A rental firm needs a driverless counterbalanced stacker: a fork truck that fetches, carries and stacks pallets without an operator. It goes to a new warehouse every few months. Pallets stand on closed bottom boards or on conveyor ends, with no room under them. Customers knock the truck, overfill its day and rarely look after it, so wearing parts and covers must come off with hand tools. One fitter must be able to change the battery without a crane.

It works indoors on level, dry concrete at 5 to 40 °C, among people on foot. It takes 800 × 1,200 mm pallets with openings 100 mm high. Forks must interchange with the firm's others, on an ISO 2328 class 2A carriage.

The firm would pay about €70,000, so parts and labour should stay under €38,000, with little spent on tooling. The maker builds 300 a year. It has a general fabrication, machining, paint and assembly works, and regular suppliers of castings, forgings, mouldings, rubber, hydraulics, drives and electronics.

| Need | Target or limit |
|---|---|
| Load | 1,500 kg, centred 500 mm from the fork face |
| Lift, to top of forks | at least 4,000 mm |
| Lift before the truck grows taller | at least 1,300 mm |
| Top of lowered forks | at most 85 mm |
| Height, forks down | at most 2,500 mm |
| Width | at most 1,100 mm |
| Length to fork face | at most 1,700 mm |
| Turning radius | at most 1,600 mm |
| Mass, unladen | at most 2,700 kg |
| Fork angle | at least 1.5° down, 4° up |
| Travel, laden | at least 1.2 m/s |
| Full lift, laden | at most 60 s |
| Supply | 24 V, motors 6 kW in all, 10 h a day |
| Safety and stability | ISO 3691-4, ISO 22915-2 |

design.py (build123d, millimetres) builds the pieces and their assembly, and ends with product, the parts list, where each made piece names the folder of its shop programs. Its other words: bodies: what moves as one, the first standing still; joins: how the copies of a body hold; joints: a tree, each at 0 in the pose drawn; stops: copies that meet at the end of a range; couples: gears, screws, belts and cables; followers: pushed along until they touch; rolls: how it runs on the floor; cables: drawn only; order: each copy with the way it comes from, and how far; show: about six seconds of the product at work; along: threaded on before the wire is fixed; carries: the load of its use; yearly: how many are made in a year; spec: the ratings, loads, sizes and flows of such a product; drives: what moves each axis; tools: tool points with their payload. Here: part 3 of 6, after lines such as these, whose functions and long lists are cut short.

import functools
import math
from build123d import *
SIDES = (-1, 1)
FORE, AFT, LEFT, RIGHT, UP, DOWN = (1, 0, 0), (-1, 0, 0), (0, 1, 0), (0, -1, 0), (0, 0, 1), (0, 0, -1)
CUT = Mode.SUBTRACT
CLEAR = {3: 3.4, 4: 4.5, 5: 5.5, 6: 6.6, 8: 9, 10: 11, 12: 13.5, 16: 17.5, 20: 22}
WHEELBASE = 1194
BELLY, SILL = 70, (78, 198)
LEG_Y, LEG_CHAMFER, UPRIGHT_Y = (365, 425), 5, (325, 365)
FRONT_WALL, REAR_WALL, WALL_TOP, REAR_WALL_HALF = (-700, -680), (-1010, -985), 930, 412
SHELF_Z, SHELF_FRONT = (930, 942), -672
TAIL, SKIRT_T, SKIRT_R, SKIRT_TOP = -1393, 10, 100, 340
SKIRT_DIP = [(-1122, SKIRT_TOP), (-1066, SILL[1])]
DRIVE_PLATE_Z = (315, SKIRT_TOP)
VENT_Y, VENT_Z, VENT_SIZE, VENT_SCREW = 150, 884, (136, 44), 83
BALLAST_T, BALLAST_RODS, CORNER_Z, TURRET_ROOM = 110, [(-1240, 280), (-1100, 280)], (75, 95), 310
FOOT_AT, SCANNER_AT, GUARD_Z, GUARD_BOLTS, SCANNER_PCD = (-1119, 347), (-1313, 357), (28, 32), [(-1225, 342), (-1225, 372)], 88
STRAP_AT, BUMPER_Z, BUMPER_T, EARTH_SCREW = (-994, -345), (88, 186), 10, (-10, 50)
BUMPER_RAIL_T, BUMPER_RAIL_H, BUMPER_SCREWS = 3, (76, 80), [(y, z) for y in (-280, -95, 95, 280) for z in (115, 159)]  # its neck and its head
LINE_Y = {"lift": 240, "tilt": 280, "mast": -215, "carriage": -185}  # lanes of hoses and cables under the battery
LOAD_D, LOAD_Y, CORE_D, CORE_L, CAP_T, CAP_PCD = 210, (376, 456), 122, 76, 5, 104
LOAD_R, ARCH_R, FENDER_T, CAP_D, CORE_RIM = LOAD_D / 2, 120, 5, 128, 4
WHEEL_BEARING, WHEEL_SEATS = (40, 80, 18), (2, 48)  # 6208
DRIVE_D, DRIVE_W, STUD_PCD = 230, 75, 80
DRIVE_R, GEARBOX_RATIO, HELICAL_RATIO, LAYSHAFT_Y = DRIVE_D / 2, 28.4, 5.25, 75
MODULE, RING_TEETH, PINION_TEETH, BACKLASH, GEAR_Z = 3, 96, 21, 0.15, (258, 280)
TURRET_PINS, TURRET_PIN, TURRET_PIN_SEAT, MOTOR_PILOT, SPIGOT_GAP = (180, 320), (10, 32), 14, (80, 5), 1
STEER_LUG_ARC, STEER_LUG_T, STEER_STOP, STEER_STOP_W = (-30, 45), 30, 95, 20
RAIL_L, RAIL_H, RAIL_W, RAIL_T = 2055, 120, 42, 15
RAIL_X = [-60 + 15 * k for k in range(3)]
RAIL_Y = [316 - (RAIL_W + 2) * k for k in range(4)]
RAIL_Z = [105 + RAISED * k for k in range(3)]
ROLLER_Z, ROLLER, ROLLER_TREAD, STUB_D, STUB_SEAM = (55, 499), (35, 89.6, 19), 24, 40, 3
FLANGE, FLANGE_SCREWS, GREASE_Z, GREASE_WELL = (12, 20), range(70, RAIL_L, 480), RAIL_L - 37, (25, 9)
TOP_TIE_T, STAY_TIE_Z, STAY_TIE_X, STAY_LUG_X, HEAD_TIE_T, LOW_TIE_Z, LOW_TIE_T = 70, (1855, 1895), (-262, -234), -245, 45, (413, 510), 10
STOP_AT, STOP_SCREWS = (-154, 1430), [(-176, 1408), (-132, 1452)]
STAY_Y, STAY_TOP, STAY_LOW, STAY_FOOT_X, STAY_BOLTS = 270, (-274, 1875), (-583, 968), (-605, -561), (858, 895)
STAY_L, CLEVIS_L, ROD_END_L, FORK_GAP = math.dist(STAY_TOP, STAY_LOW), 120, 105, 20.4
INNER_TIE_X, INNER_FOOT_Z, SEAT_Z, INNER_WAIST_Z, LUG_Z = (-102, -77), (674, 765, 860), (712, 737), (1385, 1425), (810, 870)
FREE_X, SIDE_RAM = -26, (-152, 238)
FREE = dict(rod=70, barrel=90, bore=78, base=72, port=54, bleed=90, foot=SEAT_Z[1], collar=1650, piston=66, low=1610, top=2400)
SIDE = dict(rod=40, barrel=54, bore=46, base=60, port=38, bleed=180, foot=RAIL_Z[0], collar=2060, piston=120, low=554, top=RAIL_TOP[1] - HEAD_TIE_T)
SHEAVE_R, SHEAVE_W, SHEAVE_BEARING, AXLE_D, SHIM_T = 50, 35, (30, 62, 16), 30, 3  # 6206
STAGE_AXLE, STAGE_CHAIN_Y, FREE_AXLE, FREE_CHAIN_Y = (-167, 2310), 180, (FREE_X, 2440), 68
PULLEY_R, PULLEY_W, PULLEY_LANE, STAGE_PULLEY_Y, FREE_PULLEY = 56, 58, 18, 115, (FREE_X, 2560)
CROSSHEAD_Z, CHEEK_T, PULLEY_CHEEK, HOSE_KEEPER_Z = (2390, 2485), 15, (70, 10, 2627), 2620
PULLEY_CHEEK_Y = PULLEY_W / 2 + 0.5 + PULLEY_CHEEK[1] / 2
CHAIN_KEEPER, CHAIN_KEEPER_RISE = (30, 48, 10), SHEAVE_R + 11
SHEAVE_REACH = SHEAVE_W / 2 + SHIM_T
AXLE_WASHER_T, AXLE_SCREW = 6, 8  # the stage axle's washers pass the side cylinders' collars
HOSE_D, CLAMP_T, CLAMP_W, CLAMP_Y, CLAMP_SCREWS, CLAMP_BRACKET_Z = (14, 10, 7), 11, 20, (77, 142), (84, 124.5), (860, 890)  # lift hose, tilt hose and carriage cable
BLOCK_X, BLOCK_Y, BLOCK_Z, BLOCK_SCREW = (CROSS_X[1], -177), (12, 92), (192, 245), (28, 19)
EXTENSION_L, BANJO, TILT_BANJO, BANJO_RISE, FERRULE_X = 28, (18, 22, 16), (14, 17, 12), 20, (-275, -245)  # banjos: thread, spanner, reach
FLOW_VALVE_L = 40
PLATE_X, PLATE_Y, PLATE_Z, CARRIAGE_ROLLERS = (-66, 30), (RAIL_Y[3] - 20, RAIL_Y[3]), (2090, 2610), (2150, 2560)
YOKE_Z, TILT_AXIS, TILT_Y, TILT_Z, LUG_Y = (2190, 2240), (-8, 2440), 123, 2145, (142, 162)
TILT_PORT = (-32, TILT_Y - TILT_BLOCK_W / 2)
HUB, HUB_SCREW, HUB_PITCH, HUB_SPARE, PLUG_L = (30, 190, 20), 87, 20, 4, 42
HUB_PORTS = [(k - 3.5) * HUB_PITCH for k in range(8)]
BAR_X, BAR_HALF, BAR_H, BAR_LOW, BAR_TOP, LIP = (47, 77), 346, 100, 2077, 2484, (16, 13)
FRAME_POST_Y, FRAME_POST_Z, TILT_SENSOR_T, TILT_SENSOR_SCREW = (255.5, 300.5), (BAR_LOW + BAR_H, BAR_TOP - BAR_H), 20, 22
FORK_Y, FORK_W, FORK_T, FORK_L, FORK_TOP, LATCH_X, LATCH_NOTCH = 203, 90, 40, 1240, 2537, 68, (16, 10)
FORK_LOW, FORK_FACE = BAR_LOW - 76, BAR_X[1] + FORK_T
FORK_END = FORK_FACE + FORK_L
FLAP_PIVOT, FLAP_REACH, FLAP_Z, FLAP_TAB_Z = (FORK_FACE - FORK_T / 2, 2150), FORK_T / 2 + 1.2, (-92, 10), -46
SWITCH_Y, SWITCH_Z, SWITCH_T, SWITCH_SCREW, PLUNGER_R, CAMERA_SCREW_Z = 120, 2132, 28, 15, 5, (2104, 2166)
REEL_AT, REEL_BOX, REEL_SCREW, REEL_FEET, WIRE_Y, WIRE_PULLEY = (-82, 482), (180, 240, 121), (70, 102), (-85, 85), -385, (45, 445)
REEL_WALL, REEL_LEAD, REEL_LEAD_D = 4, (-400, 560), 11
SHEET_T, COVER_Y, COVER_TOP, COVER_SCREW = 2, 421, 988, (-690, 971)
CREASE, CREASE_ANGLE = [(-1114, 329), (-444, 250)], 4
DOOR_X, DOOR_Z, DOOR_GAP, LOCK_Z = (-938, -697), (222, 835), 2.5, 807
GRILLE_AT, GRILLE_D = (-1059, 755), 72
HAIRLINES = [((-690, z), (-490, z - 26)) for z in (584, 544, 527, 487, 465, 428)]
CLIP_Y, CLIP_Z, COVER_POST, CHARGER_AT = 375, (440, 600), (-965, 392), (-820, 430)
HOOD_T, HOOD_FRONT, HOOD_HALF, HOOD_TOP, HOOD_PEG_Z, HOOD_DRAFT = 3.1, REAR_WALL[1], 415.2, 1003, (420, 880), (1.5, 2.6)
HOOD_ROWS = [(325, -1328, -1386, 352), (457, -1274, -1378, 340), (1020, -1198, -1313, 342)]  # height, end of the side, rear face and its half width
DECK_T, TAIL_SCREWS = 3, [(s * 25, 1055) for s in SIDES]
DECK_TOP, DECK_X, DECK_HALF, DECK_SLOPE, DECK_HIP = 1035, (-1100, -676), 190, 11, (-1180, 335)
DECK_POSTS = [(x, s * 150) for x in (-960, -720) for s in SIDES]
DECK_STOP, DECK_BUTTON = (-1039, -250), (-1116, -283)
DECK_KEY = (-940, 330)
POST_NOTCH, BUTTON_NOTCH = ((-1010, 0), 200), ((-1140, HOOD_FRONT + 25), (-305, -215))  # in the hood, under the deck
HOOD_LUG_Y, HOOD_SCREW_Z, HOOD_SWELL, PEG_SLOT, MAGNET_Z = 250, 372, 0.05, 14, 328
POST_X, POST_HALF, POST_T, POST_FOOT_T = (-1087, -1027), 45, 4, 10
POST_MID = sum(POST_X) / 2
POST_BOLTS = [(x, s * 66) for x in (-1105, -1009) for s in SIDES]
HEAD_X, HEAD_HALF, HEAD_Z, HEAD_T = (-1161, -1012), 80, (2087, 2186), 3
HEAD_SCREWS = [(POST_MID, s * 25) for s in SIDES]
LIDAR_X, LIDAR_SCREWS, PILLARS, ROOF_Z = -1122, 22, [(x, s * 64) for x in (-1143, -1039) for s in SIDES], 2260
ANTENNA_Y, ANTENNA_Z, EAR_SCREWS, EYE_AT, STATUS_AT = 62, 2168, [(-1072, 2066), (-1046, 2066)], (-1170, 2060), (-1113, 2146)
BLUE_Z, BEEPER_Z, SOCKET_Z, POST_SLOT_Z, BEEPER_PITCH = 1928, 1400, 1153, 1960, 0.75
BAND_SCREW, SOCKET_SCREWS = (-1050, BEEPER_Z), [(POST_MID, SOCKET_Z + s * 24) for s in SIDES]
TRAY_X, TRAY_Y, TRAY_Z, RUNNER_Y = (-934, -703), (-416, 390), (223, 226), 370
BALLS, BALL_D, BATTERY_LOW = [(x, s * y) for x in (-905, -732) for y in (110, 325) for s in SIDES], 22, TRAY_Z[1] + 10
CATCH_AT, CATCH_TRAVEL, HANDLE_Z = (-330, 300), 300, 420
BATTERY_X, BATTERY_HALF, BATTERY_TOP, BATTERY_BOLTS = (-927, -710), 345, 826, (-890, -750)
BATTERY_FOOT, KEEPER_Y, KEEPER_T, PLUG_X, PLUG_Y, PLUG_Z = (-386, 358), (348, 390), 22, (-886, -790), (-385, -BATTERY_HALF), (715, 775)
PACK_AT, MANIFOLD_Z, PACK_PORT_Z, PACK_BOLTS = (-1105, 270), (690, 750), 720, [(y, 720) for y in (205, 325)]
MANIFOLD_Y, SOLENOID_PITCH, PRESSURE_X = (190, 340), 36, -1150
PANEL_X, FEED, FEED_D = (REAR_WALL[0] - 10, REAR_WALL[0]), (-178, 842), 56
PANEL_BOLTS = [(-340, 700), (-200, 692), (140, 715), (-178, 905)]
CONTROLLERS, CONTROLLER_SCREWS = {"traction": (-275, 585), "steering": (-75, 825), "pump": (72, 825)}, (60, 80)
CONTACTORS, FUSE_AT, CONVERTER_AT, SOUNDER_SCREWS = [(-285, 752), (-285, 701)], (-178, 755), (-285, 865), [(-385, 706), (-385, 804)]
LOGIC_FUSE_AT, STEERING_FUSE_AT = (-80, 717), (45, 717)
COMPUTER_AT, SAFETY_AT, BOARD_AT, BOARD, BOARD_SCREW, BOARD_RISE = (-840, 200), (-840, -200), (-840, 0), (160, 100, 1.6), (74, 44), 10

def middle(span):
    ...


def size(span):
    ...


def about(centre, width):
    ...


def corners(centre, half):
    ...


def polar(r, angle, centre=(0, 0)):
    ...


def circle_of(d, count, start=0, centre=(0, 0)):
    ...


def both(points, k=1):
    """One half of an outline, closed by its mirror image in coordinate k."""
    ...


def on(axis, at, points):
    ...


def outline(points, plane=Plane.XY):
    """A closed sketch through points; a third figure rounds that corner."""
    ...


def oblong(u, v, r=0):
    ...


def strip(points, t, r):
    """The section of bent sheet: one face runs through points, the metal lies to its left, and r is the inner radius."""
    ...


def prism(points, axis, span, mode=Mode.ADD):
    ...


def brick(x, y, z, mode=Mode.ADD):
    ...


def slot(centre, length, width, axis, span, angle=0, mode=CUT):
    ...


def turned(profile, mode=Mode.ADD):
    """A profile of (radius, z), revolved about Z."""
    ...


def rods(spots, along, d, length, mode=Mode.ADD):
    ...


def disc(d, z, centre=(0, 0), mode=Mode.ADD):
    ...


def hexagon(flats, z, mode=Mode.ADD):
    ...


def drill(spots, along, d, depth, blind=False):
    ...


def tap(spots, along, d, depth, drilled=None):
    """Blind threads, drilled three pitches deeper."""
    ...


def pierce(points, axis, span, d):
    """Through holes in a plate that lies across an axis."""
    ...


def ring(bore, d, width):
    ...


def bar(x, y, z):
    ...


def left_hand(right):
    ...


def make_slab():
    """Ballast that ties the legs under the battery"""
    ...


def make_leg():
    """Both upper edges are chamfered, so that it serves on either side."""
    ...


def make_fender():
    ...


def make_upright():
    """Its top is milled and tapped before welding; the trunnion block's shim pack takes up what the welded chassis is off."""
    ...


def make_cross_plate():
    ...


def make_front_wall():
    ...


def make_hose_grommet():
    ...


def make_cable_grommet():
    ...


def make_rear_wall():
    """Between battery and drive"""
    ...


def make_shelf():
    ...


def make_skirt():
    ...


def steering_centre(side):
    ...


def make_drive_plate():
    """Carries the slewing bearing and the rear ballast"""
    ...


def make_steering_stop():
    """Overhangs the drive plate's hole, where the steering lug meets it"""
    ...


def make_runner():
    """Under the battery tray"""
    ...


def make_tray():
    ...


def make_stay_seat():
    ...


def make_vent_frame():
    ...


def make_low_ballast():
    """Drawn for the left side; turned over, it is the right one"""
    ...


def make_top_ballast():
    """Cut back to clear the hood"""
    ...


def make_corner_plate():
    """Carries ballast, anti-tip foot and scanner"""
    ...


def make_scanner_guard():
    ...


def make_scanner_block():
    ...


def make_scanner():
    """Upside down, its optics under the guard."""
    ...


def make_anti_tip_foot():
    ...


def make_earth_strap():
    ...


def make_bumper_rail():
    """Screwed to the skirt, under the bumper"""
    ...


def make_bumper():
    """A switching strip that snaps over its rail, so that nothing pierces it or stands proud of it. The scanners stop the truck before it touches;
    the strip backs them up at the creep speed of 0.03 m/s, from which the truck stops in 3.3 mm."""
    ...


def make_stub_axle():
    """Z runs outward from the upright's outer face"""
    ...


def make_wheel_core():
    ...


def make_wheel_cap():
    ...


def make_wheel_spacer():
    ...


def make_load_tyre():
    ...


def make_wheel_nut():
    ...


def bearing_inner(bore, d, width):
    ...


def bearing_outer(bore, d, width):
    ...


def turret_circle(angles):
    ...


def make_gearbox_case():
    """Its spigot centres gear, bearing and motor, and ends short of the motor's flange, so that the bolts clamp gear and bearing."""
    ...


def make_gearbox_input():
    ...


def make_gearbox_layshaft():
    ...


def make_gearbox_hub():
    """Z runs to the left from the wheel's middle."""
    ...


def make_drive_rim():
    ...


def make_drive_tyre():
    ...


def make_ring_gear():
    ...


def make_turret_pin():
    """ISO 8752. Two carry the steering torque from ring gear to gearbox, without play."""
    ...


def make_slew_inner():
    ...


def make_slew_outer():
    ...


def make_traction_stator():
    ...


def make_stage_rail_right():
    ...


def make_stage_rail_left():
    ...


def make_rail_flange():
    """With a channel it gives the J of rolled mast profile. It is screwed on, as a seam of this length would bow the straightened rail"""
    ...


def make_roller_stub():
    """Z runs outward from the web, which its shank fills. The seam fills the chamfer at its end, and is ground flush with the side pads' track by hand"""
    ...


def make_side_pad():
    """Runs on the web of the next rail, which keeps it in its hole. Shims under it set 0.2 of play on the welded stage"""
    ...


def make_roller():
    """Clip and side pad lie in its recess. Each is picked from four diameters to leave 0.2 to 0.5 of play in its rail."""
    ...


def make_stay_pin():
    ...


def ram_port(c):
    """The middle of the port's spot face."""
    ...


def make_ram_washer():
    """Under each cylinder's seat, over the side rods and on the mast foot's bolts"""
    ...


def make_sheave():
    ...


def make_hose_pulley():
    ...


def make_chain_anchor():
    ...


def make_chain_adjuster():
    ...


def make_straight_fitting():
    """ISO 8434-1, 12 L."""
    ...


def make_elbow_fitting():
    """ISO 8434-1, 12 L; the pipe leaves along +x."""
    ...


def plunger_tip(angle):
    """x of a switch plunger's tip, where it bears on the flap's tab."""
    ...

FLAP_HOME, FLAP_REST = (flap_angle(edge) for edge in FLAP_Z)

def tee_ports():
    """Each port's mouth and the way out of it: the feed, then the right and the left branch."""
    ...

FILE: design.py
def make_reel_lid():
    with BuildPart() as part:
        prism(oblong(about(0, REEL_BOX[0]), about(0, REEL_BOX[1]), 8), "z", (0, 4))
        pierce(corners((0, 0), REEL_SCREW), "z", (0, 4), CLEAR[8])
        pierce([(0, 0)], "z", (0, 4), 41)
    return part.part


def make_height_encoder():
    with BuildPart() as part:
        turned([(0, 0), (66, 0), (66, 70), (30, 70), (30, 115), (20, 115), (20, 134), (17, 137), (0, 137)])
        brick((-14, 14), (REEL_FEET[0] - 12, REEL_FEET[1] + 12), (0, 6))
        pierce([(0, y) for y in REEL_FEET], "z", (0, 6), CLEAR[8])
    return part.part


def make_wire_pulley():
    """On its arm; z runs forward from the box, y to the left."""
    with BuildPart() as part:
        reach = WIRE_PULLEY[0] - REEL_AT[0] - REEL_BOX[0] / 2
        disc(8, (-9, 0))
        brick((-14, 14), (-9, 9), (0, reach + 12))
        rods([(0, 9, reach)], LEFT, 14, 16)
        rods([(0, 25, reach)], LEFT, 42, 10)
        with Locations(Plane((0, 30, reach), z_dir=LEFT)):
            Torus(21, 3.2, mode=CUT)
    return part.part


def make_wire_eye():
    with BuildPart() as part:
        disc(6, (-10, 0))
        disc(12, (0, -WIRE_Y - BAR_HALF - 12 + 6))
    return part.part


# Covers


def crease_axis():
    """The side covers and the door kick outward below this line."""
    (x0, z0), (x1, z1) = CREASE
    return Axis((x0, -COVER_Y - SHEET_T - 6, z0), (x1 - x0, 0, z1 - z0))


def creased(flat):
    axis = crease_axis()
    plane = Plane(axis.position, z_dir=Vector(LEFT).cross(axis.direction))
    with BuildPart() as part:
        upper, lower = (split(flat, plane, keep, mode=Mode.PRIVATE) for keep in (Keep.BOTTOM, Keep.TOP))
        add(upper)
        revolve(upper.faces().filter_by(plane), axis, -CREASE_ANGLE)
        add(lower.rotate(axis, -CREASE_ANGLE))
    return part.part


def flange(a, b, width):
    """Turns the edge from a to b of the right side cover inward; the cover lies on the edge's left, seen from outside."""
    start, way = Vector(a[0], -COVER_Y - SHEET_T, a[1]), Vector(b[0] - a[0], 0, b[1] - a[1])
    plane = Plane(start, x_dir=Vector(LEFT).cross(way), z_dir=way)
    extrude(outline(strip([(-5, 0), (8, 0), (8, width)], SHEET_T, 6), plane), way.length, dir=way)

def side_cover(door):
    """As on the right side."""
    with BuildPart() as flat:
        y, edge, low = (-COVER_Y - SHEET_T, -COVER_Y), COVER_TOP - 8, SILL[1] + 3
        toe, brow = (-446, low), (-524, edge)
        prism([(-1183, SKIRT_TOP + 2), (SKIRT_DIP[0][0] + 2, SKIRT_TOP + 2, 4), (SKIRT_DIP[1][0] + 2, low, 55), toe, (*brow, 40), (-995, edge), (-995, 963), (-1108, 959, 36)], "y", y)
        front = lambda z: (toe[0] + (brow[0] - toe[0]) * (z - low) / (edge - low), z)
        flange(front(290), front(935), 30)
        flange((-570, edge), (-980, edge), 43)
        pierce([COVER_SCREW], "y", y, CLEAR[5])
        pierce([(COVER_POST[0], -COVER_POST[1])], "z", (COVER_TOP - SHEET_T, COVER_TOP), CLEAR[6])
        if door:
            prism(oblong(DOOR_X, DOOR_Z, 8), "y", y, CUT)
            for k in range(-2, 3):
                slot(polar(13 * k, -25, GRILLE_AT), 2 * math.sqrt((GRILLE_D / 2) ** 2 - (13 * k) ** 2), 5, "y", y, 65)
        else:
            pierce([CHARGER_AT], "y", y, 30)
            pierce(corners(CHARGER_AT, (65, 20)), "y", y, CLEAR[5])
    return creased(flat.part)


def hairlines(cover):
    with BuildPart() as part:
        add(cover)
        for a, b in HAIRLINES:
            slot(((a[0] + b[0]) / 2, (a[1] + b[1]) / 2), math.dist(a, b), 0.8, "y", (-COVER_Y - SHEET_T, -COVER_Y - SHEET_T + 0.25), math.degrees(math.atan2(b[1] - a[1], b[0] - a[0])))
    return part.part


def make_side_cover_right():
    return hairlines(side_cover(True))


def make_side_cover_left():
    return left_hand(hairlines(side_cover(False)))


def make_door():
    with BuildPart() as flat:
        y, x = (-COVER_Y - SHEET_T, -COVER_Y), middle(DOOR_X)
        prism(oblong(about(x, size(DOOR_X) - 2 * DOOR_GAP), (DOOR_Z[0] + 0.3, DOOR_Z[1] - DOOR_GAP), 8), "y", y)
        pierce([(x, LOCK_Z)], "y", y, 19.2)
        for s, z in ((-1, 752), (1, 703)):
            for e in SIDES:
                slot((x + 15.5 * s + 52 * e, z), 50, 8, "y", y)
    return creased(flat.part)


def make_door_stop():
    return bar((-12, 12), (0, SHEET_T), (360, 790))


def make_door_hook():
    """Drawn flat on the door's inside; it follows the kick"""
    return bar(about(middle(DOOR_X), 160), (-COVER_Y, -COVER_Y + SHEET_T), (DOOR_Z[0] - 8, DOOR_Z[0] + 30))


def make_door_lock():
    with BuildPart() as part:
        turned([(0, -18), (9.5, -18), (9.5, 0), (13, 0), (13, 10), (10, 13), (0, 13)])
        brick((-1, 1), (-5, 5), (8, 13), CUT)
    return part.part


def make_lock_cam():
    with BuildPart() as part:
        slot((0, 15), 62, 30, "z", (-6, 0), 90, Mode.ADD)
        pierce([(0, 0)], "z", (-6, 0), 19)
    return part.part


def make_cover_clip():
    """Spot-welded inside a side cover"""
    with BuildPart() as part:
        reach = COVER_Y - CLIP_Y
        prism(strip([(0, -reach - 14), (0, 0), (30, 0)][::-1], SHEET_T, 2), "z", about(0, size(CLIP_Z) + 40))
        pierce([(-reach, z - middle(CLIP_Z)) for z in CLIP_Z], "x", (0, SHEET_T), CLEAR[6])
    return part.part


def hood_half(x):
    return HOOD_HALF + (x - REAR_WALL[0]) * math.tan(math.radians(HOOD_DRAFT[0]))


@functools.cache
def hood_body(wall):
    """The hood's outside, or with a wall the room in it. It runs on past the trimmed edges."""
    with BuildPart() as part:
        taper, sections = math.tan(math.radians(HOOD_DRAFT[1])), []
        for z, side, rear, half in HOOD_ROWS:
            sections.append(outline(both([(-900, hood_half(-900) - wall), (side + 0.3 * wall, hood_half(side) - wall, 45 - wall), (rear + wall, half - 0.55 * wall, 45 - wall)]), Plane.XY.offset(z)))
        loft(sections, ruled=True)
        split(bisect_by=Plane((HOOD_FRONT, 0, HOOD_TOP - wall), z_dir=(-taper, 0, 1)), keep=Keep.BOTTOM)
        fillet([e for e in part.faces().sort_by(Axis.Z)[-1].edges() if e.center().X < -905], 32 - wall)
    return part.part


def hood_rear(z, depth=0):
    """x of the hood's lowest rear facet, or so far inside it."""
    (z0, _, x0, _), (z1, _, x1, _) = HOOD_ROWS[:2]
    return x0 + (x1 - x0) * (z - z0) / (z1 - z0) + depth


def hood_seat(side, depth=0):
    """Where a hood screw bears; z points out."""
    return Plane((hood_rear(HOOD_SCREW_Z, depth), side * HOOD_LUG_Y, HOOD_SCREW_Z), x_dir=LEFT, z_dir=(-1, 0, hood_rear(1) - hood_rear(0)))


def make_hood_lug():
    with BuildPart() as part:
        low, top, seat = SKIRT_TOP, HOOD_SCREW_Z + 18, hood_seat(0)
        prism([(hood_rear(low, HOOD_T), low), (-1348, low), (-1348, top), (hood_rear(top, HOOD_T), top)], "y", (-10, 10))
        tap([seat.offset(-HOOD_T * -seat.z_dir.X).origin], -seat.z_dir, 6, 15)
    return part.part


def make_cover_magnet():
    """Holds a side cover's free corner; it is set on its stud"""
    with BuildPart() as part:
        turned([(0, -18), (2.5, -18), (2.5, -6), (10, -6), (10, 0), (0, 0)])
    return part.part


def make_hood():
    """Slides off to the rear on four pegs once its two screws are out."""
    with BuildPart() as part:
        add(hood_body(0))
        add(hood_body(HOOD_T), mode=CUT)
        split(bisect_by=Plane.YZ.offset(HOOD_FRONT), keep=Keep.BOTTOM)
        split(bisect_by=Plane.XY.offset(SKIRT_TOP + 1))
        disc(POST_NOTCH[1], (HOOD_TOP - 20, HOOD_TOP + 1), POST_NOTCH[0], CUT)
        prism(oblong(*BUTTON_NOTCH, 15), "z", (HOOD_TOP - 20, HOOD_TOP + 1), CUT)
        for z in HOOD_PEG_Z:
            slot((HOOD_FRONT, z), size(REAR_WALL) + PEG_SLOT + 2, PEG_SLOT, "y", (-COVER_Y, COVER_Y))
        for s in SIDES:
            drill([hood_seat(s).offset(1).origin], -hood_seat(s).z_dir, CLEAR[6], 6)
        drill([(GRILLE_AT[0], -HOOD_HALF, GRILLE_AT[1])], LEFT, GRILLE_D + 4, 12)
    return part.part


def deck_height(y):
    return DECK_TOP - (abs(y) - DECK_HALF) * math.tan(math.radians(DECK_SLOPE))


def deck_seat(spot):
    """Where a switch stands on a slope of the deck."""
    slope = math.radians(math.copysign(DECK_SLOPE, spot[1]))
    return Plane((*spot, deck_height(spot[1])), x_dir=FORE, z_dir=(0, math.sin(slope), math.cos(slope)))


def flap(points):
    """Sheet under a sloping face."""
    face = Face(Wire.make_polygon(points))
    extrude(face, DECK_T, dir=face.normal_at() * -math.copysign(1, face.normal_at().Z))


def make_deck():
    """A folded lid. Its notch is open to the rear, so it comes off with the post standing."""
    (rear, front), (hip_x, hip_y), eave, z = DECK_X, DECK_HIP, 400, (900, 1100)
    ridge = DECK_HALF + 4
    with BuildPart() as apron:
        prism(strip([(front + 6, SHELF_Z[1] + 8), (front + 6, DECK_TOP), (front - 10, DECK_TOP)], DECK_T, 3), "y", (-374, 374))
        prism(both([(374, 900), (374, deck_height(374) - 2), (DECK_HALF + 25, DECK_TOP - 7), (DECK_HALF - 4, DECK_TOP - 7), (DECK_HALF - 4, 1100)], 0), "x", (front - 10, front + 10), Mode.INTERSECT)
    with BuildPart() as part:
        prism(strip(both([(ridge, deck_height(ridge)), (DECK_HALF, DECK_TOP)], 0), DECK_T, 4), "x", (rear + 4, front))
        for s in SIDES:
            flap([(x, s * y, deck_height(y)) for x, y in ((rear + 4, ridge), (front, ridge), (front, eave), (HOOD_FRONT + 2, eave), (HOOD_FRONT + 2, hip_y), (hip_x + 2, hip_y))])
        add(apron.part)
        prism(oblong((rear, POST_X[1] + 1), about(0, 2 * POST_HALF + 2), 1), "z", z, CUT)
        pierce(DECK_POSTS, "z", z, CLEAR[6])
        for spot, d in ((DECK_STOP, 22.3), (DECK_KEY, 22.3), (DECK_BUTTON, 16.2)):
            drill([deck_seat(spot).origin], -deck_seat(spot).z_dir, d, DECK_T)
    return part.part


def make_deck_tail():
    """The deck's hip, screwed to the post."""
    with BuildPart() as part:
        rear, (hip_x, hip_y), back = DECK_X[0], DECK_HIP, POST_X[0] - DECK_T
        fall = lambda x: DECK_TOP + (x - rear) * (DECK_TOP - deck_height(hip_y)) / (rear - hip_x)
        prism(strip([(back, TAIL_SCREWS[0][1] + 12), (back, fall(back)), (rear - 4, fall(rear - 4))], DECK_T, 3), "y", about(0, 2 * POST_HALF - 2))
        flap([(x, y, fall(x)) for x, y in both([(rear, DECK_HALF - 6), (hip_x, hip_y - 7)])])
        pierce(TAIL_SCREWS, "x", (back, POST_X[0]), CLEAR[4])
    return part.part


def panel_button(d, head, body):
    """A switch for a hole of diameter d; head is its profile above the panel."""
    with BuildPart() as part:
        turned([(0, -body), (d / 2 - 1, -body), (d / 2 - 1, -12), (d / 2, -12), (d / 2, 0), *head, (0, head[-1][1])])
    return part.part


def make_deck_stop():
    return panel_button(22, [(15, 0), (15, 6), (12, 8), (12, 22), (27, 24), (27, 31), (20, 36)], 50)


def make_reset_button():
    return panel_button(16, [(11, 0), (11, 7), (8, 9)], 36)


def make_key_switch():
    return panel_button(22, [(15, 0), (15, 6), (10, 8), (10, 12)], 36)


def make_stop_box():
    with BuildPart() as part:
        prism(oblong((-33, 33), (-33, 33), 7), "z", (0, 60))
        drill([(x - STOP_AT[0], s * (z - STOP_AT[1]), 0) for x, z in STOP_SCREWS for s in SIDES], UP, 4, 10)
    return part.part


def make_stop_collar():
    return ring(22, 60, 3)


def make_stop_head():
    with BuildPart() as part:
        turned([(0, 0), (11, 0), (11, 18), (20, 20), (20, 29), (14, 34), (0, 34)])
    return part.part


def stud_lamp(stud, length, profile):
    with BuildPart() as part:
        turned([(0, -length), (stud / 2, -length), (stud / 2, 0), *profile, (0, profile[-1][1])])
    return part.part


def make_marker_lamp():
    return stud_lamp(6, 10, [(23, 0), (23, 30), (19, 36)])


def make_stalk_camera():
    return stud_lamp(6, 14, [(16, 0), (16, 8), (10, 10), (10, 50), (26, 56), (30, 70), (30, 92), (20, 104), (17, 104), (17, 101)])


# Post and navigation head


def make_post():
    with BuildPart() as part:
        z, rear, front = (SHELF_Z[1] + POST_FOOT_T, HEAD_Z[1] - HEAD_T - 10), (POST_X[0], POST_X[0] + POST_T), (POST_X[1] - POST_T, POST_X[1])
        prism(oblong(POST_X, (-POST_HALF, POST_HALF), 2 * POST_T), "z", z)
        prism(oblong((rear[1], front[0]), (POST_T - POST_HALF, POST_HALF - POST_T), POST_T), "z", z, CUT)
        slot((0, POST_SLOT_Z), 78, 34, "x", front, 90)
        pierce([(0, BLUE_Z)], "x", rear, CLEAR[8])
        pierce([(0, BEEPER_Z)], "x", rear, 8)
        pierce(TAIL_SCREWS, "x", rear, 4)
        pierce([(0, 2120)], "x", rear, 36)  # the head's cables
        pierce([(POST_MID, SOCKET_Z)], "y", (-POST_HALF, POST_T - POST_HALF), 18.5)
        pierce(SOCKET_SCREWS, "y", (-POST_HALF, POST_T - POST_HALF), 4)
        pierce([*EAR_SCREWS, BAND_SCREW], "y", (-POST_HALF, POST_HALF), 4)
    return part.part


def make_post_foot():
    with BuildPart() as part:
        z = (SHELF_Z[1], SHELF_Z[1] + POST_FOOT_T)
        prism(oblong(about(POST_MID, 130), (-84, 84), 8), "z", z)
        pierce(POST_BOLTS, "z", z, CLEAR[10])
        pierce([(POST_MID, 0)], "z", z, 46)
    return part.part


def make_post_cap():
    with BuildPart() as part:
        z = (HEAD_Z[1] - HEAD_T - 10, HEAD_Z[1] - HEAD_T)
        prism(oblong(about(POST_MID, size(POST_X) - 4), about(0, 2 * POST_HALF - 4), 6), "z", z)
        pierce(HEAD_SCREWS, "z", z, 8)
    return part.part


def lidar_screws():
    return [(LIDAR_X, s * LIDAR_SCREWS) for s in SIDES]


def make_head():
    with BuildPart() as part:
        (rear, front), (low, top), lid, inset = HEAD_X, HEAD_Z, (HEAD_Z[1] - HEAD_T, HEAD_Z[1]), 7
        prism(strip(both([(HEAD_HALF, low), (HEAD_HALF, top)], 0), HEAD_T, HEAD_T), "x", (rear + inset, front - inset))
        prism(strip([(front, top - 34), (front, top), (rear, top), (rear, low)], HEAD_T, HEAD_T), "y", (inset - HEAD_HALF, HEAD_HALF - inset))
        pierce(HEAD_SCREWS, "z", lid, CLEAR[8])
        pierce(lidar_screws(), "z", lid, CLEAR[4])
        pierce([(LIDAR_X, 0)], "z", lid, 18.5)
        pierce(PILLARS, "z", lid, CLEAR[4])
        pierce([(s * ANTENNA_Y, ANTENNA_Z) for s in SIDES], "x", (front - HEAD_T, front), CLEAR[6])
        pierce([STATUS_AT], "y", (-HEAD_HALF, HEAD_T - HEAD_HALF), CLEAR[6])
    return part.part


def make_roof():
    with BuildPart() as part:
        prism(oblong((-1168, -1026), (-76, 76), 8), "z", (ROOF_Z, ROOF_Z + SHEET_T))
        pierce(PILLARS, "z", (ROOF_Z, ROOF_Z + SHEET_T), CLEAR[4])
    return part.part


def make_lidar():
    with BuildPart() as part:
        turned([(0, 0), (31, 0), (31, 18), (29, 20), (26, 57), (37, 57), (37, 60), (20, 63), (0, 63)])
        drill([(0, y, 0) for x, y in lidar_screws()], UP, 4, 9)
    return part.part


def make_camera_ear():
    with BuildPart() as part:
        y, top = about(0, HEAD_T), HEAD_Z[0] - 2
        prism([(-1035, top), (-1195, top), (-1195, 2041, 5), (-1168, 2014, 5), (-1135, 2052, 5), (-1035, 2052)], "y", y)
        pierce(EAR_SCREWS, "y", y, CLEAR[4])
        pierce([EYE_AT], "y", y, CLEAR[5])
    return part.part


def make_obstacle_camera():
    with BuildPart() as part:
        prism(oblong((-14, 14), (-13, 13), 5), "y", (-POST_HALF, POST_HALF))
        for s in SIDES:
            drill([(0, s * POST_HALF, 0)], (0, -s, 0), 5, 10)
            drill([(-14, s * 25, 0)], FORE, 12, 1.5)
    return part.part


def make_antenna():
    """Z runs forward through its socket; the whip hangs along -x."""
    with BuildPart() as part:
        disc(6, (-10, 0))
        disc(11, (0, 24))
        rods([(0, 0, 18)], AFT, 9, 18)
        rods([(-18, 0, 18)], AFT, 13, 105)
        rods([(-123, 0, 18)], AFT, 4, 43)
    return part.part


def make_status_lamp():
    with BuildPart() as part:
        disc(6, (-10, 0))
        prism(oblong((-22, 22), (-18, 18), 3), "z", (0, 6))
        rods([(-17, s * 11, 6) for s in SIDES], UP, 7, 1.5)
    return part.part


def make_blue_spot():
    """Z runs rearward from the post, x up."""
    with BuildPart() as part:
        disc(8, (-12, 0))
        brick((-29, 29), (-38, 38), (0, 3))
        for s in SIDES:
            prism([(-29, 0), (29, 0), (24, 20), (0, 58, 8), (-22, 32)], "y", about(s * 36.5, 3))
        rods([(0, -35, 26)], LEFT, 42, 70)
    return part.part


def make_beeper():
    return stud_lamp(8, 8, [(16, 0), (16, 14), (13, 16)])


def make_beeper_band():
    with BuildPart() as part:
        prism(strip(both([(POST_X[1] - 9, -POST_HALF), (POST_X[0], -POST_HALF)]), SHEET_T, 2 * POST_T), "z", about(BEEPER_Z, 34))
        pierce([BAND_SCREW], "y", about(0, 2 * (POST_HALF + SHEET_T)), CLEAR[4])
        pierce([(0, BEEPER_Z)], "x", (POST_X[0] - SHEET_T, POST_X[0]), CLEAR[8])
    return part.part


def make_service_socket():
    with BuildPart() as part:
        disc(18, (-12, 0))
        slot((0, 0), 66, 32, "z", (0, 3), 90, Mode.ADD)
        disc(24, (3, 10))
        pierce([(0, z - SOCKET_Z) for x, z in SOCKET_SCREWS], "z", (0, 3), CLEAR[4])
    return part.part


# Battery, hydraulic unit and electrics


def make_battery():
    """Rolls out through the door, by its handle, once its plug is pulled and two bolts are out."""
    with BuildPart() as part:
        foot, grip = about(middle(BATTERY_X), size(BATTERY_X) - 30), about(middle(BATTERY_X), 130)
        prism(oblong(BATTERY_X, (-BATTERY_HALF, BATTERY_HALF), 8), "z", (BATTERY_LOW, BATTERY_TOP))
        brick(foot, BATTERY_FOOT, (BATTERY_LOW, BATTERY_LOW + 5))
        brick(foot, (BATTERY_FOOT[0], -BATTERY_HALF - 5), (TRAY_Z[1], BATTERY_LOW))
        pierce([(x, -RUNNER_Y) for x in BATTERY_BOLTS], "z", (TRAY_Z[1], BATTERY_LOW + 5), CLEAR[8])
        prism(strip([(grip[0], -BATTERY_HALF), (grip[0], -BATTERY_HALF - 55), (grip[1], -BATTERY_HALF - 55), (grip[1], -BATTERY_HALF)], 10, 10), "z", about(HANDLE_Z, 20))
        slot((CATCH_AT[0] + CATCH_TRAVEL / 2, CATCH_AT[1]), CATCH_TRAVEL + 10, 10, "x", (BATTERY_X[1] - 6, BATTERY_X[1]))
        brick(PLUG_X, PLUG_Y, PLUG_Z)  # keyed plug behind the door: the truck's isolator
    return part.part


def make_ball_unit():
    with BuildPart() as part:
        r, rise = BALL_D / 2 + 0.03, BATTERY_LOW - TRAY_Z[1]
        turned([(0, -10), (r - 1, -10), (r, -9), (r, 0), (r + 3, 0), (r + 3, 2.5), (r - 2, 6), (0, 6)])
        with Locations((0, 0, rise - 8)):
            Sphere(8)
    return part.part


def make_battery_catch():
    """Its pin runs in a groove of the battery's case, and stops it while it still stands on the tray. Pulled, it lets the battery onto a trolley."""
    with BuildPart() as part:
        tip = BATTERY_X[1] - 5 - FRONT_WALL[1]
        turned([(0, tip), (4, tip), (4, -17), (6, -17), (6, 0), (4, 0), (4, 14), (12.5, 14), (12.5, 26), (0, 26)])
        hexagon(14, (0, 6))
    return part.part


def make_battery_keeper():
    """The battery's far foot slides under it."""
    with BuildPart() as part:
        x, z = (BATTERY_BOLTS[0] - 20, BATTERY_BOLTS[1] + 20), (TRAY_Z[1], TRAY_Z[1] + KEEPER_T)
        brick(x, KEEPER_Y, z)
        brick(x, (KEEPER_Y[0], BATTERY_FOOT[1] + 2), (z[0], BATTERY_LOW + 5.5), CUT)
        pierce([(b, RUNNER_Y) for b in BATTERY_BOLTS], "z", z, CLEAR[8])
    return part.part


def make_charging_plate():
    with BuildPart() as part:
        prism(oblong((-80, 80), (-35, 35), 6), "z", (0, 14))
        for s in SIDES:
            brick((-55, 55), about(s * 16, 18), (14, 17))
        drill(on("z", 0, corners((0, 0), (65, 20))), UP, 5, 11)
    return part.part


def make_manifold():
    with BuildPart() as part:
        brick((PACK_AT[0] - 70, REAR_WALL[0]), MANIFOLD_Y, MANIFOLD_Z)
        rods([(PACK_AT[0] - 70, middle(MANIFOLD_Y) + (k - 1.5) * SOLENOID_PITCH, PACK_PORT_Z) for k in range(4)], AFT, 32, 55)  # solenoids: lift, lower, tilt up, tilt down
        drill([(PRESSURE_X, MANIFOLD_Y[0], PACK_PORT_Z)], LEFT, 14, 14)
        for z in MANIFOLD_Z:
            disc(60, about(z, 20), PACK_AT, CUT)
        drill(on("x", REAR_WALL[0], PACK_BOLTS), AFT, 10, 20)
        drill([(REAR_WALL[0], LINE_Y[k], PACK_PORT_Z) for k in ("lift", "tilt")], AFT, 18, 14)
    return part.part


def make_pressure_sensor():
    """In the lift line, behind its check valve."""
    with BuildPart() as part:
        disc(14, (-11, 0))
        hexagon(22, (0, 9))
        disc(22, (9, 50))
    return part.part


def make_oil_tank():
    """11 litres: the cylinders take 8.6 at full height."""
    with BuildPart() as part:
        prism([(-1022, 170), (-1022, 395), (-1240, 395), (-1300, 352), (-1300, 170)], "z", (482, MANIFOLD_Z[0]))
        fillet(part.edges(), 18)
        disc(60, about(MANIFOLD_Z[0], 20), PACK_AT)
        disc(36, (MANIFOLD_Z[0] - 5, MANIFOLD_Z[0] + 22), (-1195, 358))
    return part.part


def make_pump_motor():
    with BuildPart() as part:
        z = MANIFOLD_Z[1]
        turned([(0, z - 10), (30, z - 10), (30, z), (66, z), (66, z + 20), (62.5, z + 20), (62.5, z + 180), (66, z + 180), (66, z + 205), (0, z + 205)])
    return part.part


def unit_screws(at, half):
    return [(at[0] + s * half[0], at[1] + s * half[1]) for s in SIDES]


def panel_screws():
    spots = (*((spot, (40, 0)) for spot in CONTACTORS), (FUSE_AT, (0, 42)), (CONVERTER_AT, (60, 0)), (LOGIC_FUSE_AT, (42, 0)), (STEERING_FUSE_AT, (42, 0)))
    return [p for spot, half in spots for p in unit_screws(spot, half)]


def make_power_panel():
    with BuildPart() as part:
        prism([(-356, 485, 6), (-190, 485, 6), (-190, 680), (-150, 700), (152, 700, 6), (152, 925, 6), (-356, 925, 6)], "x", PANEL_X)
        pierce([FEED], "x", PANEL_X, FEED_D)
        pierce(PANEL_BOLTS, "x", PANEL_X, CLEAR[6])
        pierce([p for at in CONTROLLERS.values() for p in corners(at, CONTROLLER_SCREWS)], "x", PANEL_X, 6)
        pierce(panel_screws(), "x", PANEL_X, 5)
    return part.part


def boxed_unit(foot, body, holes, screw, studs=()):
    """A bought unit: a 5 mm foot with screw holes, a body, and terminal studs on top."""
    with BuildPart() as part:
        prism(oblong(about(0, foot[0]), about(0, foot[1]), 4), "z", (0, 5))
        prism(oblong(about(0, body[0]), about(0, body[1]), 5), "z", (5, body[2]))
        pierce(holes, "z", (0, 5), CLEAR[screw])
        if studs:
            rods(on("z", body[2], studs), UP, 16, 10)
    return part.part


CONTROLLER_STUDS = {"plus": (-40, 45), "minus": (0, 45), "signal": (42, 45), "U": (-40, -40), "V": (0, -40), "W": (40, -40)}


def make_motor_controller():
    return boxed_unit((140, 180), (130, 140, 60), corners((0, 0), CONTROLLER_SCREWS), 6, list(CONTROLLER_STUDS.values()))


def make_contactor():
    return boxed_unit((96, 50), (60, 48, 70), unit_screws((0, 0), (40, 0)), 5, [(-16, 0), (16, 0)])


def make_fuse_holder():
    return boxed_unit((30, 100), (28, 68, 30), unit_screws((0, 0), (0, 42)), 5, [(0, -22), (0, 22)])


def make_converter():
    return boxed_unit((134, 80), (104, 78, 42), unit_screws((0, 0), (60, 0)), 5)


def make_computer():
    return boxed_unit((216, 150), (180, 148, 52), corners((0, 0), (100, 55)), 5)


def make_safety_controller():
    return boxed_unit((150, 100), (118, 98, 48), corners((0, 0), (68, 35)), 5)


def grommet(hole, bore, length, lip=3):
    """lip: how far the end that is pushed through stands over the hole."""
    with BuildPart() as part:
        r = hole / 2
        turned([(bore / 2, -2), (r + 3, -2), (r + 3, 0), (r, 0), (r, length), (r + lip, length), (r + lip, length + 2), (bore / 2, length + 2)])
    return part.part


def make_grommet():
    """Through the rear wall and the power panel."""
    return grommet(FEED_D, FEED_D - 4, REAR_WALL[1] - PANEL_X[0])


def make_reel_grommet():
    """For the stage sensor's lead"""
    return grommet(REEL_LEAD_D, 6, REEL_WALL, lip=0.8)


def make_sounder():
    with BuildPart() as part:
        rods([(GRILLE_AT[0], -405, GRILLE_AT[1])], LEFT, 70, 40)
        brick((GRILLE_AT[0], REAR_WALL[0]), (-397, -373), about(GRILLE_AT[1], 40))
        brick((REAR_WALL[0] - 4, REAR_WALL[0]), (-397, -373), about(GRILLE_AT[1], 120))
        pierce(SOUNDER_SCREWS, "x", (REAR_WALL[0] - 4, REAR_WALL[0]), CLEAR[6])
    return part.part


def make_interface_board():
    with BuildPart() as part:
        brick(about(0, BOARD[0]), about(0, BOARD[1]), (0, BOARD[2]))
        pierce(corners((0, 0), BOARD_SCREW), "z", (0, BOARD[2]), 3.2)
    return part.part


# Fasteners. All but the covers' screws, and the pistons' studs, go in with medium threadlocker.

FASTENERS = {
    "Ballast rod": "ROD M20x400", "Ballast nut": "ISO4032 M20", "Foot nut": "ISO4032 M16", "Guard bolt": "ISO4762 M8x65", "Scanner screw": "ISO4762 M4x10",
    "Strap screw": "ISO7380 M6x12", "Earth screw": "ISO7380 M5x8", "Bumper screw": "ISO10642 M4x12", "Vent screw": "ISO7380 M6x12", "Cap screw": "ISO7380 M8x20",
    "Drive nut": "ISO4032 M12", "Turret bolt": "ISO4762 M10x80", "Lug bolt": "ISO4762 M10x110", "Slew bolt": "ISO4762 M10x45", "Brake screw": "ISO4762 M6x60", "Tacho screw": "ISO4762 M4x10",
    "Steering bolt": "ISO4762 M8x22", "Angle screw": "ISO4762 M5x20", "Pinion screw": "ISO4762 M8x20", "Encoder pinion screw": "ISO4762 M5x16",
    "Trunnion bolt": "ISO4762 M16x110", "Mast bolt": "ISO4762 M12x60", "Flange screw": "ISO10642 M4x30", "Ram bolt": "ISO4762 M12x35", "Rod bolt": "ISO4762 M12x70", "Crosshead bolt": "ISO4762 M12x110",
    "Axle screw": f"ISO10642 M{AXLE_SCREW}x25", "Collar screw": "ISO4026 M8x8", "Clamp screw": "ISO4762 M5x30", "Anchor nut": "ISO4032 M16", "U-bolt nut": "ISO4032 M8", "Side U-bolt nut": "ISO4032 M6", "Block screw": "ISO4762 M6x40",
    "Stay nut": "ISO4035 M20", "Stay bolt": "ISO4762 M12x50", "Stop box screw": "ISO4762 M4x12", "Lamp screw": "ISO7380 M4x8", "Lamp nut": "ISO4032 M6",
    "Tilt bolt": "ISO4762 M8x60", "End screw": "ISO7380 M10x30", "Fork stop screw": "ISO4762 M8x35", "Pad screw": "ISO7380 M8x20", "Switch screw": "ISO7380 M8x40", "Camera screw": "ISO4762 M5x35", "Tip screw": "ISO4762 M6x35",
    "Reel bolt": "ISO4762 M8x140", "Reel foot screw": "ISO4762 M8x20", "Sensor screw": "ISO7380 M5x35", "Tilt sensor screw": "ISO4762 M5x30", "Hose keeper screw": "ISO7380 M5x12",
    "Tee screw": "ISO4762 M6x55", "Cable clip screw": "ISO7380 M5x10", "Hub screw": "ISO4762 M5x30",
    "Battery bolt": "ISO4762 M8x30", "Keeper bolt": "ISO4762 M8x35", "Pack bolt": "ISO4762 M10x40", "Panel bolt": "ISO4762 M6x20", "Controller screw": "ISO4762 M6x14", "Unit screw": "ISO4762 M5x12", "Shelf screw": "ISO4762 M5x16", "Sounder screw": "ISO4762 M6x20", "Board screw": "ISO7045 M3x6",
    "Hood screw": "ISO7380 M6x16", "Hood peg": "ISO4762 M8x12", "Magnet nut": "ISO4035 M5", "Tail screw": "ISO7380 M4x8", "Cover screw": "ISO7380 M5x12", "Clip screw": "ISO7380 M6x16", "Cover top screw": "ISO7380 M6x12", "Deck screw": "ISO7380 M6x12", "Charger screw": "ISO7380 M5x12",
    "Post bolt": "ISO4762 M10x20", "Head screw": "ISO7380 M8x12", "Lidar screw": "ISO4762 M4x10", "Roof screw": "ISO7380 M4x8", "Ear screw": "ISO7380 M4x8", "Eye screw": "ISO7380 M5x10",
    "Pillar nut": "ISO4032 M4", "Head nut": "ISO4032 M6", "Spot nut": "ISO4032 M8", "Band screw": "ISO7380 M4x8", "Socket screw": "ISO7380 M4x8",
}
SOCKET_HEAD = {4: (7, 3), 5: (8.5, 4), 6: (10, 5), 8: (13, 6), 10: (16, 8), 12: (18, 10), 16: (24, 14)}
BUTTON_HEAD = {3: (5.6, 2.4, 2), 4: (7.6, 2.2, 2.5), 5: (9.5, 2.75, 3), 6: (10.5, 3.3, 4), 8: (14, 4.4, 5), 10: (17.5, 5.5, 6)}
SPACER_STUD = {3: 6, 4: 8, 6: 9}
NUT = {4: (7, 3.2), 5: (8, 4.7), 6: (10, 5.2), 8: (13, 6.8), 12: (18, 10.8), 16: (24, 14.8), 20: (30, 18)}


@functools.cache
def fastener(code):
    standard, thread = code.split(" M")
    d, length = (*map(int, thread.split("x")), 0)[:2]
    with BuildPart() as part:
        if length:
            disc(d, (-length, 0))
        if standard == "ISO4762":
            turned([(0, 0), (SOCKET_HEAD[d][0] / 2, 0), (SOCKET_HEAD[d][0] / 2, 0.9 * d), (SOCKET_HEAD[d][0] / 2 - 0.1 * d, d), (0, d)])
            hexagon(SOCKET_HEAD[d][1], (0.45 * d, d), CUT)
        elif standard in ("ISO7380", "ISO7045"):
            head, height, key = BUTTON_HEAD[d]
            turned([(0, 0), (head / 2, 0), (head / 2, 0.2 * height), (0.42 * head, 0.65 * height), (0.24 * head, height), (0, height)])
            hexagon(key * 0.95, (0.35 * height, height), CUT)
        elif standard == "ISO10642":
            turned([(0, 0), (1.12 * d, 0), (d / 2, -0.62 * d), (0, -0.62 * d)])
            hexagon(0.6 * d, (-0.4 * d, 0), CUT)
        elif standard == "ISO4026":
            hexagon(d / 2, (-d / 2, 0), CUT)
        elif standard != "ROD":
            height = NUT[d][1] if standard == "ISO4032" else d / 2
            hexagon(NUT[d][0], (0, height))
            disc(d, (0, height), mode=CUT)
    return part.part


def spacer(d, length, flats):
    """A hexagon spacer, male below and female above."""
    with BuildPart() as part:
        disc(d, (-SPACER_STUD[d], 0))
        hexagon(flats, (0, length))
        disc(d, (length - 2 * d - 1, length), mode=CUT)
    return part.part


# Places


def at(point, along=UP, x=None):
    """A piece's origin at a point, with its z along a direction."""
    return Location(Plane(tuple(point), x_dir=x or (UP if along in (FORE, AFT) else FORE), z_dir=along))


def out(side):
    return 0, side, 0


def pair(piece, y, x=0, z=0):
    return [Pos(x, s * y, z) * piece for s in SIDES]


def outward(piece, spot, y, x=None):
    """On both sides at spot (x, z), its z pointing out."""
    return [at((spot[0], s * y, spot[1]), out(s), x) * piece for s in SIDES]


def screws(name, spots, along):
    return [at(p, along) * fastener(FASTENERS[name]) for p in spots]


def side_screws(name, spots, y, way=1):
    return [copy for s in SIDES for copy in screws(name, on("y", s * y, spots), out(way * s))]


def mirrored(points):
    return [(x, s * y) for s in SIDES for x, y in points]


def turned_over(piece, z):
    return [Pos(0, 0, z) * Rot(180 * (s < 0), 0, 0) * piece for s in SIDES]


DRIVE = Pos(-WHEELBASE, 0, 0)
DRIVE_AXLE = at((-WHEELBASE, 0, DRIVE_R), LEFT)
STEER, ANGLE = (Pos(*steering_centre(s)) for s in SIDES)
FREE_RAM, SIDE_RAMS = Pos(FREE_X, 0, 0) * Rot(0, 0, 180), [Pos(SIDE_RAM[0], s * SIDE_RAM[1], 0) * Rot(0, 0, -90 * s) for s in SIDES]
STUBS = [at((RAIL_X[k], s * RAIL_Y[k + 1], z), out(s)) for k, heights in enumerate(([RAIL_Z[1] + z for z in ROLLER_Z], [RAIL_Z[2] + z for z in ROLLER_Z], CARRIAGE_ROLLERS)) for s in SIDES for z in heights]
SHEAVES = [at((x, s * y, z), out(s)) for (x, z), y in ((STAGE_AXLE, STAGE_CHAIN_Y), (FREE_AXLE, FREE_CHAIN_Y)) for s in SIDES]
SHEAVE_SEATS = (-SHEAVE_W / 2, SHIM_T / 2)
ANCHORS = [(x, s * y, z) for x, y, z in ((STAGE_AXLE[0] - SHEAVE_R, STAGE_CHAIN_Y, STAY_TIE_Z), (STAGE_AXLE[0] + SHEAVE_R, STAGE_CHAIN_Y, LUG_Z), (FREE_X - SHEAVE_R, FREE_CHAIN_Y, INNER_WAIST_Z), (FREE_X + SHEAVE_R, FREE_CHAIN_Y, YOKE_Z)) for s in SIDES]
CHAIN_ENDS = [f"Chain {kind}-{k}" for numbers in ((1, 2), (3, 4)) for kind in ("adjuster", "anchor") for k in numbers]
LOAD_NUTS = {end: k for k, end in enumerate((1, 2, 5, 6, 7, 8), len(ANCHORS) + 1)}  # the nut under each chain end that has one
FLANGES = [Pos(RAIL_X[k] + (RAIL_H - FLANGE[0]) / 2, s * RAIL_Y[k], RAIL_Z[k]) * Rot(0, 0, 180 * (s < 0)) for k in (1, 2) for s in SIDES]
STAY_WAY = ((STAY_TOP[0] - STAY_LOW[0]) / STAY_L, 0, (STAY_TOP[1] - STAY_LOW[1]) / STAY_L)
STAYS = [at((STAY_LOW[0], s * STAY_Y, STAY_LOW[1]), STAY_WAY, (STAY_WAY[2], 0, -STAY_WAY[0])) for s in SIDES]
STAY_PINS = [at((x, s * (STAY_Y + 20.1), z), out(-s)) for s in SIDES for x, z in (STAY_LOW, STAY_TOP)]

TIPS = [at((FORK_END, s * FORK_Y, FORK_LOW + FORK_T / 2), FORE, LEFT) for s in SIDES]
REEL = at((REEL_AT[0], -UPRIGHT_Y[1], REEL_AT[1]), RIGHT)
PULLEY_PIN = at((FREE_PULLEY[0], -PULLEY_W / 2 - 10.6, FREE_PULLEY[1]), LEFT)
LOCK = at((middle(DOOR_X), -COVER_Y - SHEET_T, LOCK_Z), RIGHT)
KICK = Location(crease_axis().position) * Location((0, 0, 0), tuple(crease_axis().direction), -CREASE_ANGLE) * Location(-crease_axis().position)
DECK_STOP_SEAT, DECK_BUTTON_SEAT, DECK_KEY_SEAT = (Location(deck_seat(spot)) for spot in (DECK_STOP, DECK_BUTTON, DECK_KEY))
CLAMPS = [Pos(STAGE_AXLE[0] - PULLEY_R, 0, middle(STAY_TIE_Z)) * Rot(0, 180, 0), Pos(STAGE_AXLE[0] + PULLEY_R, 0, middle(CLAMP_BRACKET_Z))]
RAMS = list(zip([*SIDE_RAMS, FREE_RAM], (SIDE, SIDE, FREE)))
EXTENSIONS = [*(at((REAR_WALL[0], LINE_Y[k], PACK_PORT_Z), FORE, DOWN) for k in ("lift", "tilt")), FREE_RAM * at(ram_port(FREE), FORE, (0, *polar(1, 180 - BANJO_RISE)))]
BANJOS = [place * Pos(0, 0, length) for place, length in zip(EXTENSIONS, (EXTENSION_L, FLOW_VALVE_L, EXTENSION_L))]
TILT_VALVES = [at((TILT_PORT[0], s * TILT_PORT[1], TILT_Z), out(-s), UP) for s in SIDES]
SENSOR_HUB, TILT_SENSOR = (at((middle(BAR_X), s * FRAME_POST_Y[0], middle(FRAME_POST_Z)), out(-s), (s, 0, 0)) for s in SIDES)
HUB_PLUGS = [SENSOR_HUB * Pos(0, y, HUB[2]) for k, y in enumerate(HUB_PORTS) if k != HUB_SPARE]
TEE_FITTINGS = [at(mouth, way, FORE if way == UP else UP) for mouth, way in tee_ports()]
FLAPS = [Pos(FLAP_PIVOT[0], s * FORK_Y, FLAP_PIVOT[1]) for s in SIDES]
PLUNGERS = [at((plunger_tip(FLAP_REST), s * SWITCH_Y, FLAP_PIVOT[1] + FLAP_TAB_Z), FORE) for s in SIDES]
KEEPERS = [Pos(x, s * (y + CHAIN_KEEPER[1] / 2), z + CHAIN_KEEPER_RISE) for (x, z), y in ((STAGE_AXLE, STAGE_CHAIN_Y - SHEAVE_REACH), (FREE_AXLE, PULLEY_CHEEK_Y + PULLEY_CHEEK[1] / 2)) for s in SIDES]
DECK_POST_L, COVER_POST_L = DECK_TOP - DECK_T - SHELF_Z[1], COVER_TOP - SHEET_T - SHELF_Z[1]
BOARD_Z = SHELF_Z[1] + BOARD_RISE


def on_panel(spot):
    return at((PANEL_X[0], *spot), AFT, RIGHT)


if __name__ == "__main__":
    HERE = Pos(0, 0, 0)
    low_ballast, controller, ram_washer, adjuster = make_low_ballast(), make_motor_controller(), make_ram_washer(), make_chain_adjuster()
    stage_rail_right, stage_rail_left, rail_flange, roller_stub, roller, side_pad = make_stage_rail_right(), make_stage_rail_left(), make_rail_flange(), make_roller_stub(), make_roller(), make_side_pad()
    straight, elbow, hose_pulley, anchor, sheave, stay_pin = make_straight_fitting(), make_elbow_fitting(), make_hose_pulley(), make_chain_anchor(), make_sheave(), make_stay_pin()
    block = (middle(BLOCK_X), middle(BLOCK_Y), middle(BLOCK_Z))
    assembly = Compound(children=[
        HERE * make_slab(),  # Slab-1
        *pair(make_leg(), middle(LEG_Y)),  # Leg
        *pair(make_upright(), middle(UPRIGHT_Y)),  # Upright
        *pair(make_fender(), middle((LEG_Y[0], LOAD_Y[1]))),  # Fender
        HERE * make_cross_plate(),  # Cross plate-1
        HERE * make_front_wall(),  # Front wall-1
        HERE * make_hose_grommet(),  # Hose grommet-1
        HERE * make_cable_grommet(),  # Cable grommet-1
        HERE * make_rear_wall(),  # Rear wall-1
        HERE * make_shelf(),  # Shelf-1
        HERE * make_skirt(),  # Skirt-1
        HERE * make_drive_plate(),  # Drive plate-1
        *[DRIVE * Rot(0, 0, end + s * STEER_STOP) * Pos(0, s * STEER_STOP_W / 2, DRIVE_PLATE_Z[1]) * make_steering_stop() for s, end in zip(SIDES, STEER_LUG_ARC)],  # Steering stop
        *pair(make_runner(), RUNNER_Y),  # Runner
        HERE * make_tray(),  # Tray-1
        *[Pos(*p, TRAY_Z[1]) * make_ball_unit() for p in BALLS],  # Ball unit
        *pair(make_stay_seat(), STAY_Y),  # Stay seat
        *pair(make_vent_frame(), VENT_Y, FRONT_WALL[1], VENT_Z),  # Vent frame
        *screws("Vent screw", [(FRONT_WALL[1] + 3, s * VENT_Y + e * VENT_SCREW, VENT_Z) for s in SIDES for e in SIDES], FORE),  # Vent screw
        *[copy for k in (1.5, 0.5) for copy in turned_over(low_ballast, CORNER_Z[1] + k * BALLAST_T)],  # Low ballast
        *turned_over(make_top_ballast(), SKIRT_TOP + BALLAST_T / 2),  # Top ballast
        *turned_over(make_corner_plate(), middle(CORNER_Z)),  # Corner plate
        *screws("Ballast rod", on("z", CORNER_Z[0] + 400, mirrored(BALLAST_RODS)), UP),  # Ballast rod
        *screws("Ballast nut", on("z", SKIRT_TOP + BALLAST_T, mirrored(BALLAST_RODS)), UP),  # Ballast nut
        *pair(make_anti_tip_foot(), FOOT_AT[1], FOOT_AT[0]),  # Anti-tip foot
        *screws("Foot nut", on("z", CORNER_Z[0], mirrored([FOOT_AT])), DOWN),  # Foot nut
        *pair(make_scanner_block(), SCANNER_AT[1], GUARD_BOLTS[0][0]),  # Scanner block
        *side_screws("Earth screw", [(GUARD_BOLTS[0][0] + EARTH_SCREW[0], EARTH_SCREW[1])], SCANNER_AT[1] + 30),  # Earth screw
        *pair(make_scanner_guard(), SCANNER_AT[1], SCANNER_AT[0], GUARD_Z[0]),  # Scanner guard
        *pair(make_scanner(), SCANNER_AT[1], SCANNER_AT[0]),  # Scanner
        *screws("Scanner screw", on("z", GUARD_Z[0], [p for c in mirrored([SCANNER_AT]) for p in circle_of(SCANNER_PCD, 3, 0, c)]), DOWN),  # Scanner screw
        *screws("Guard bolt", on("z", GUARD_Z[0], mirrored(GUARD_BOLTS)), DOWN),  # Guard bolt
        Pos(*STRAP_AT, SILL[0]) * make_earth_strap(),  # Earth strap-1
        *screws("Strap screw", [(*STRAP_AT, SILL[0] - 3)], DOWN),  # Strap screw
        HERE * make_bumper_rail(),  # Bumper rail-1
        *screws("Bumper screw", on("x", TAIL - BUMPER_RAIL_T + 0.1, BUMPER_SCREWS), AFT),  # Bumper screw
        HERE * make_bumper(),  # Bumper-1

        *outward(make_stub_axle(), (0, LOAD_R), UPRIGHT_Y[1]),  # Stub axle
        *outward(make_wheel_core(), (0, LOAD_R), LOAD_Y[0], UP),  # Wheel core
        *outward(make_load_tyre(), (0, LOAD_R), LOAD_Y[0]),  # Load tyre
        *[copy for z in WHEEL_SEATS for copy in outward(bearing_inner(*WHEEL_BEARING), (0, LOAD_R), LOAD_Y[0] + z)],  # Wheel bearing inner
        *[copy for z in WHEEL_SEATS for copy in outward(bearing_outer(*WHEEL_BEARING), (0, LOAD_R), LOAD_Y[0] + z)],  # Wheel bearing outer
        *outward(make_wheel_spacer(), (0, LOAD_R), LOAD_Y[0] + WHEEL_SEATS[0] + WHEEL_BEARING[2]),  # Wheel spacer
        *outward(make_wheel_nut(), (0, LOAD_R), LOAD_Y[0] + WHEEL_SEATS[1] + WHEEL_BEARING[2]),  # Wheel nut
        *outward(make_wheel_cap(), (0, LOAD_R), LOAD_Y[0] + CORE_L, UP),  # Wheel cap
        *side_screws("Cap screw", circle_of(CAP_PCD, 3, 90, (0, LOAD_R)), LOAD_Y[0] + CORE_L + CAP_T),  # Cap screw

        DRIVE * make_gearbox_case(),  # Gearbox case-1
        DRIVE * make_gearbox_input(),  # Gearbox input-1
        DRIVE * Pos(0, LAYSHAFT_Y, 0) * make_gearbox_layshaft(),  # Gearbox layshaft-1
        DRIVE_AXLE * make_gearbox_hub(),  # Gearbox hub-1
        DRIVE_AXLE * make_drive_rim(),  # Drive rim-1
        DRIVE_AXLE * make_drive_tyre(),  # Drive tyre-1
        *[DRIVE_AXLE * copy for copy in screws("Drive nut", on("z", 3, circle_of(STUD_PCD, 5)), DOWN)],  # Drive nut
        DRIVE * Pos(0, 0, GEAR_Z[0]) * make_ring_gear(),  # Ring gear-1
        *[DRIVE * Pos(*p, GEAR_Z[0] - TURRET_PIN_SEAT) * make_turret_pin() for p in turret_circle(TURRET_PINS)],  # Turret pin
        DRIVE * make_slew_inner(),  # Slewing inner ring-1
        DRIVE * make_slew_outer(),  # Slewing outer ring-1
        DRIVE * make_traction_stator(),  # Traction stator-1
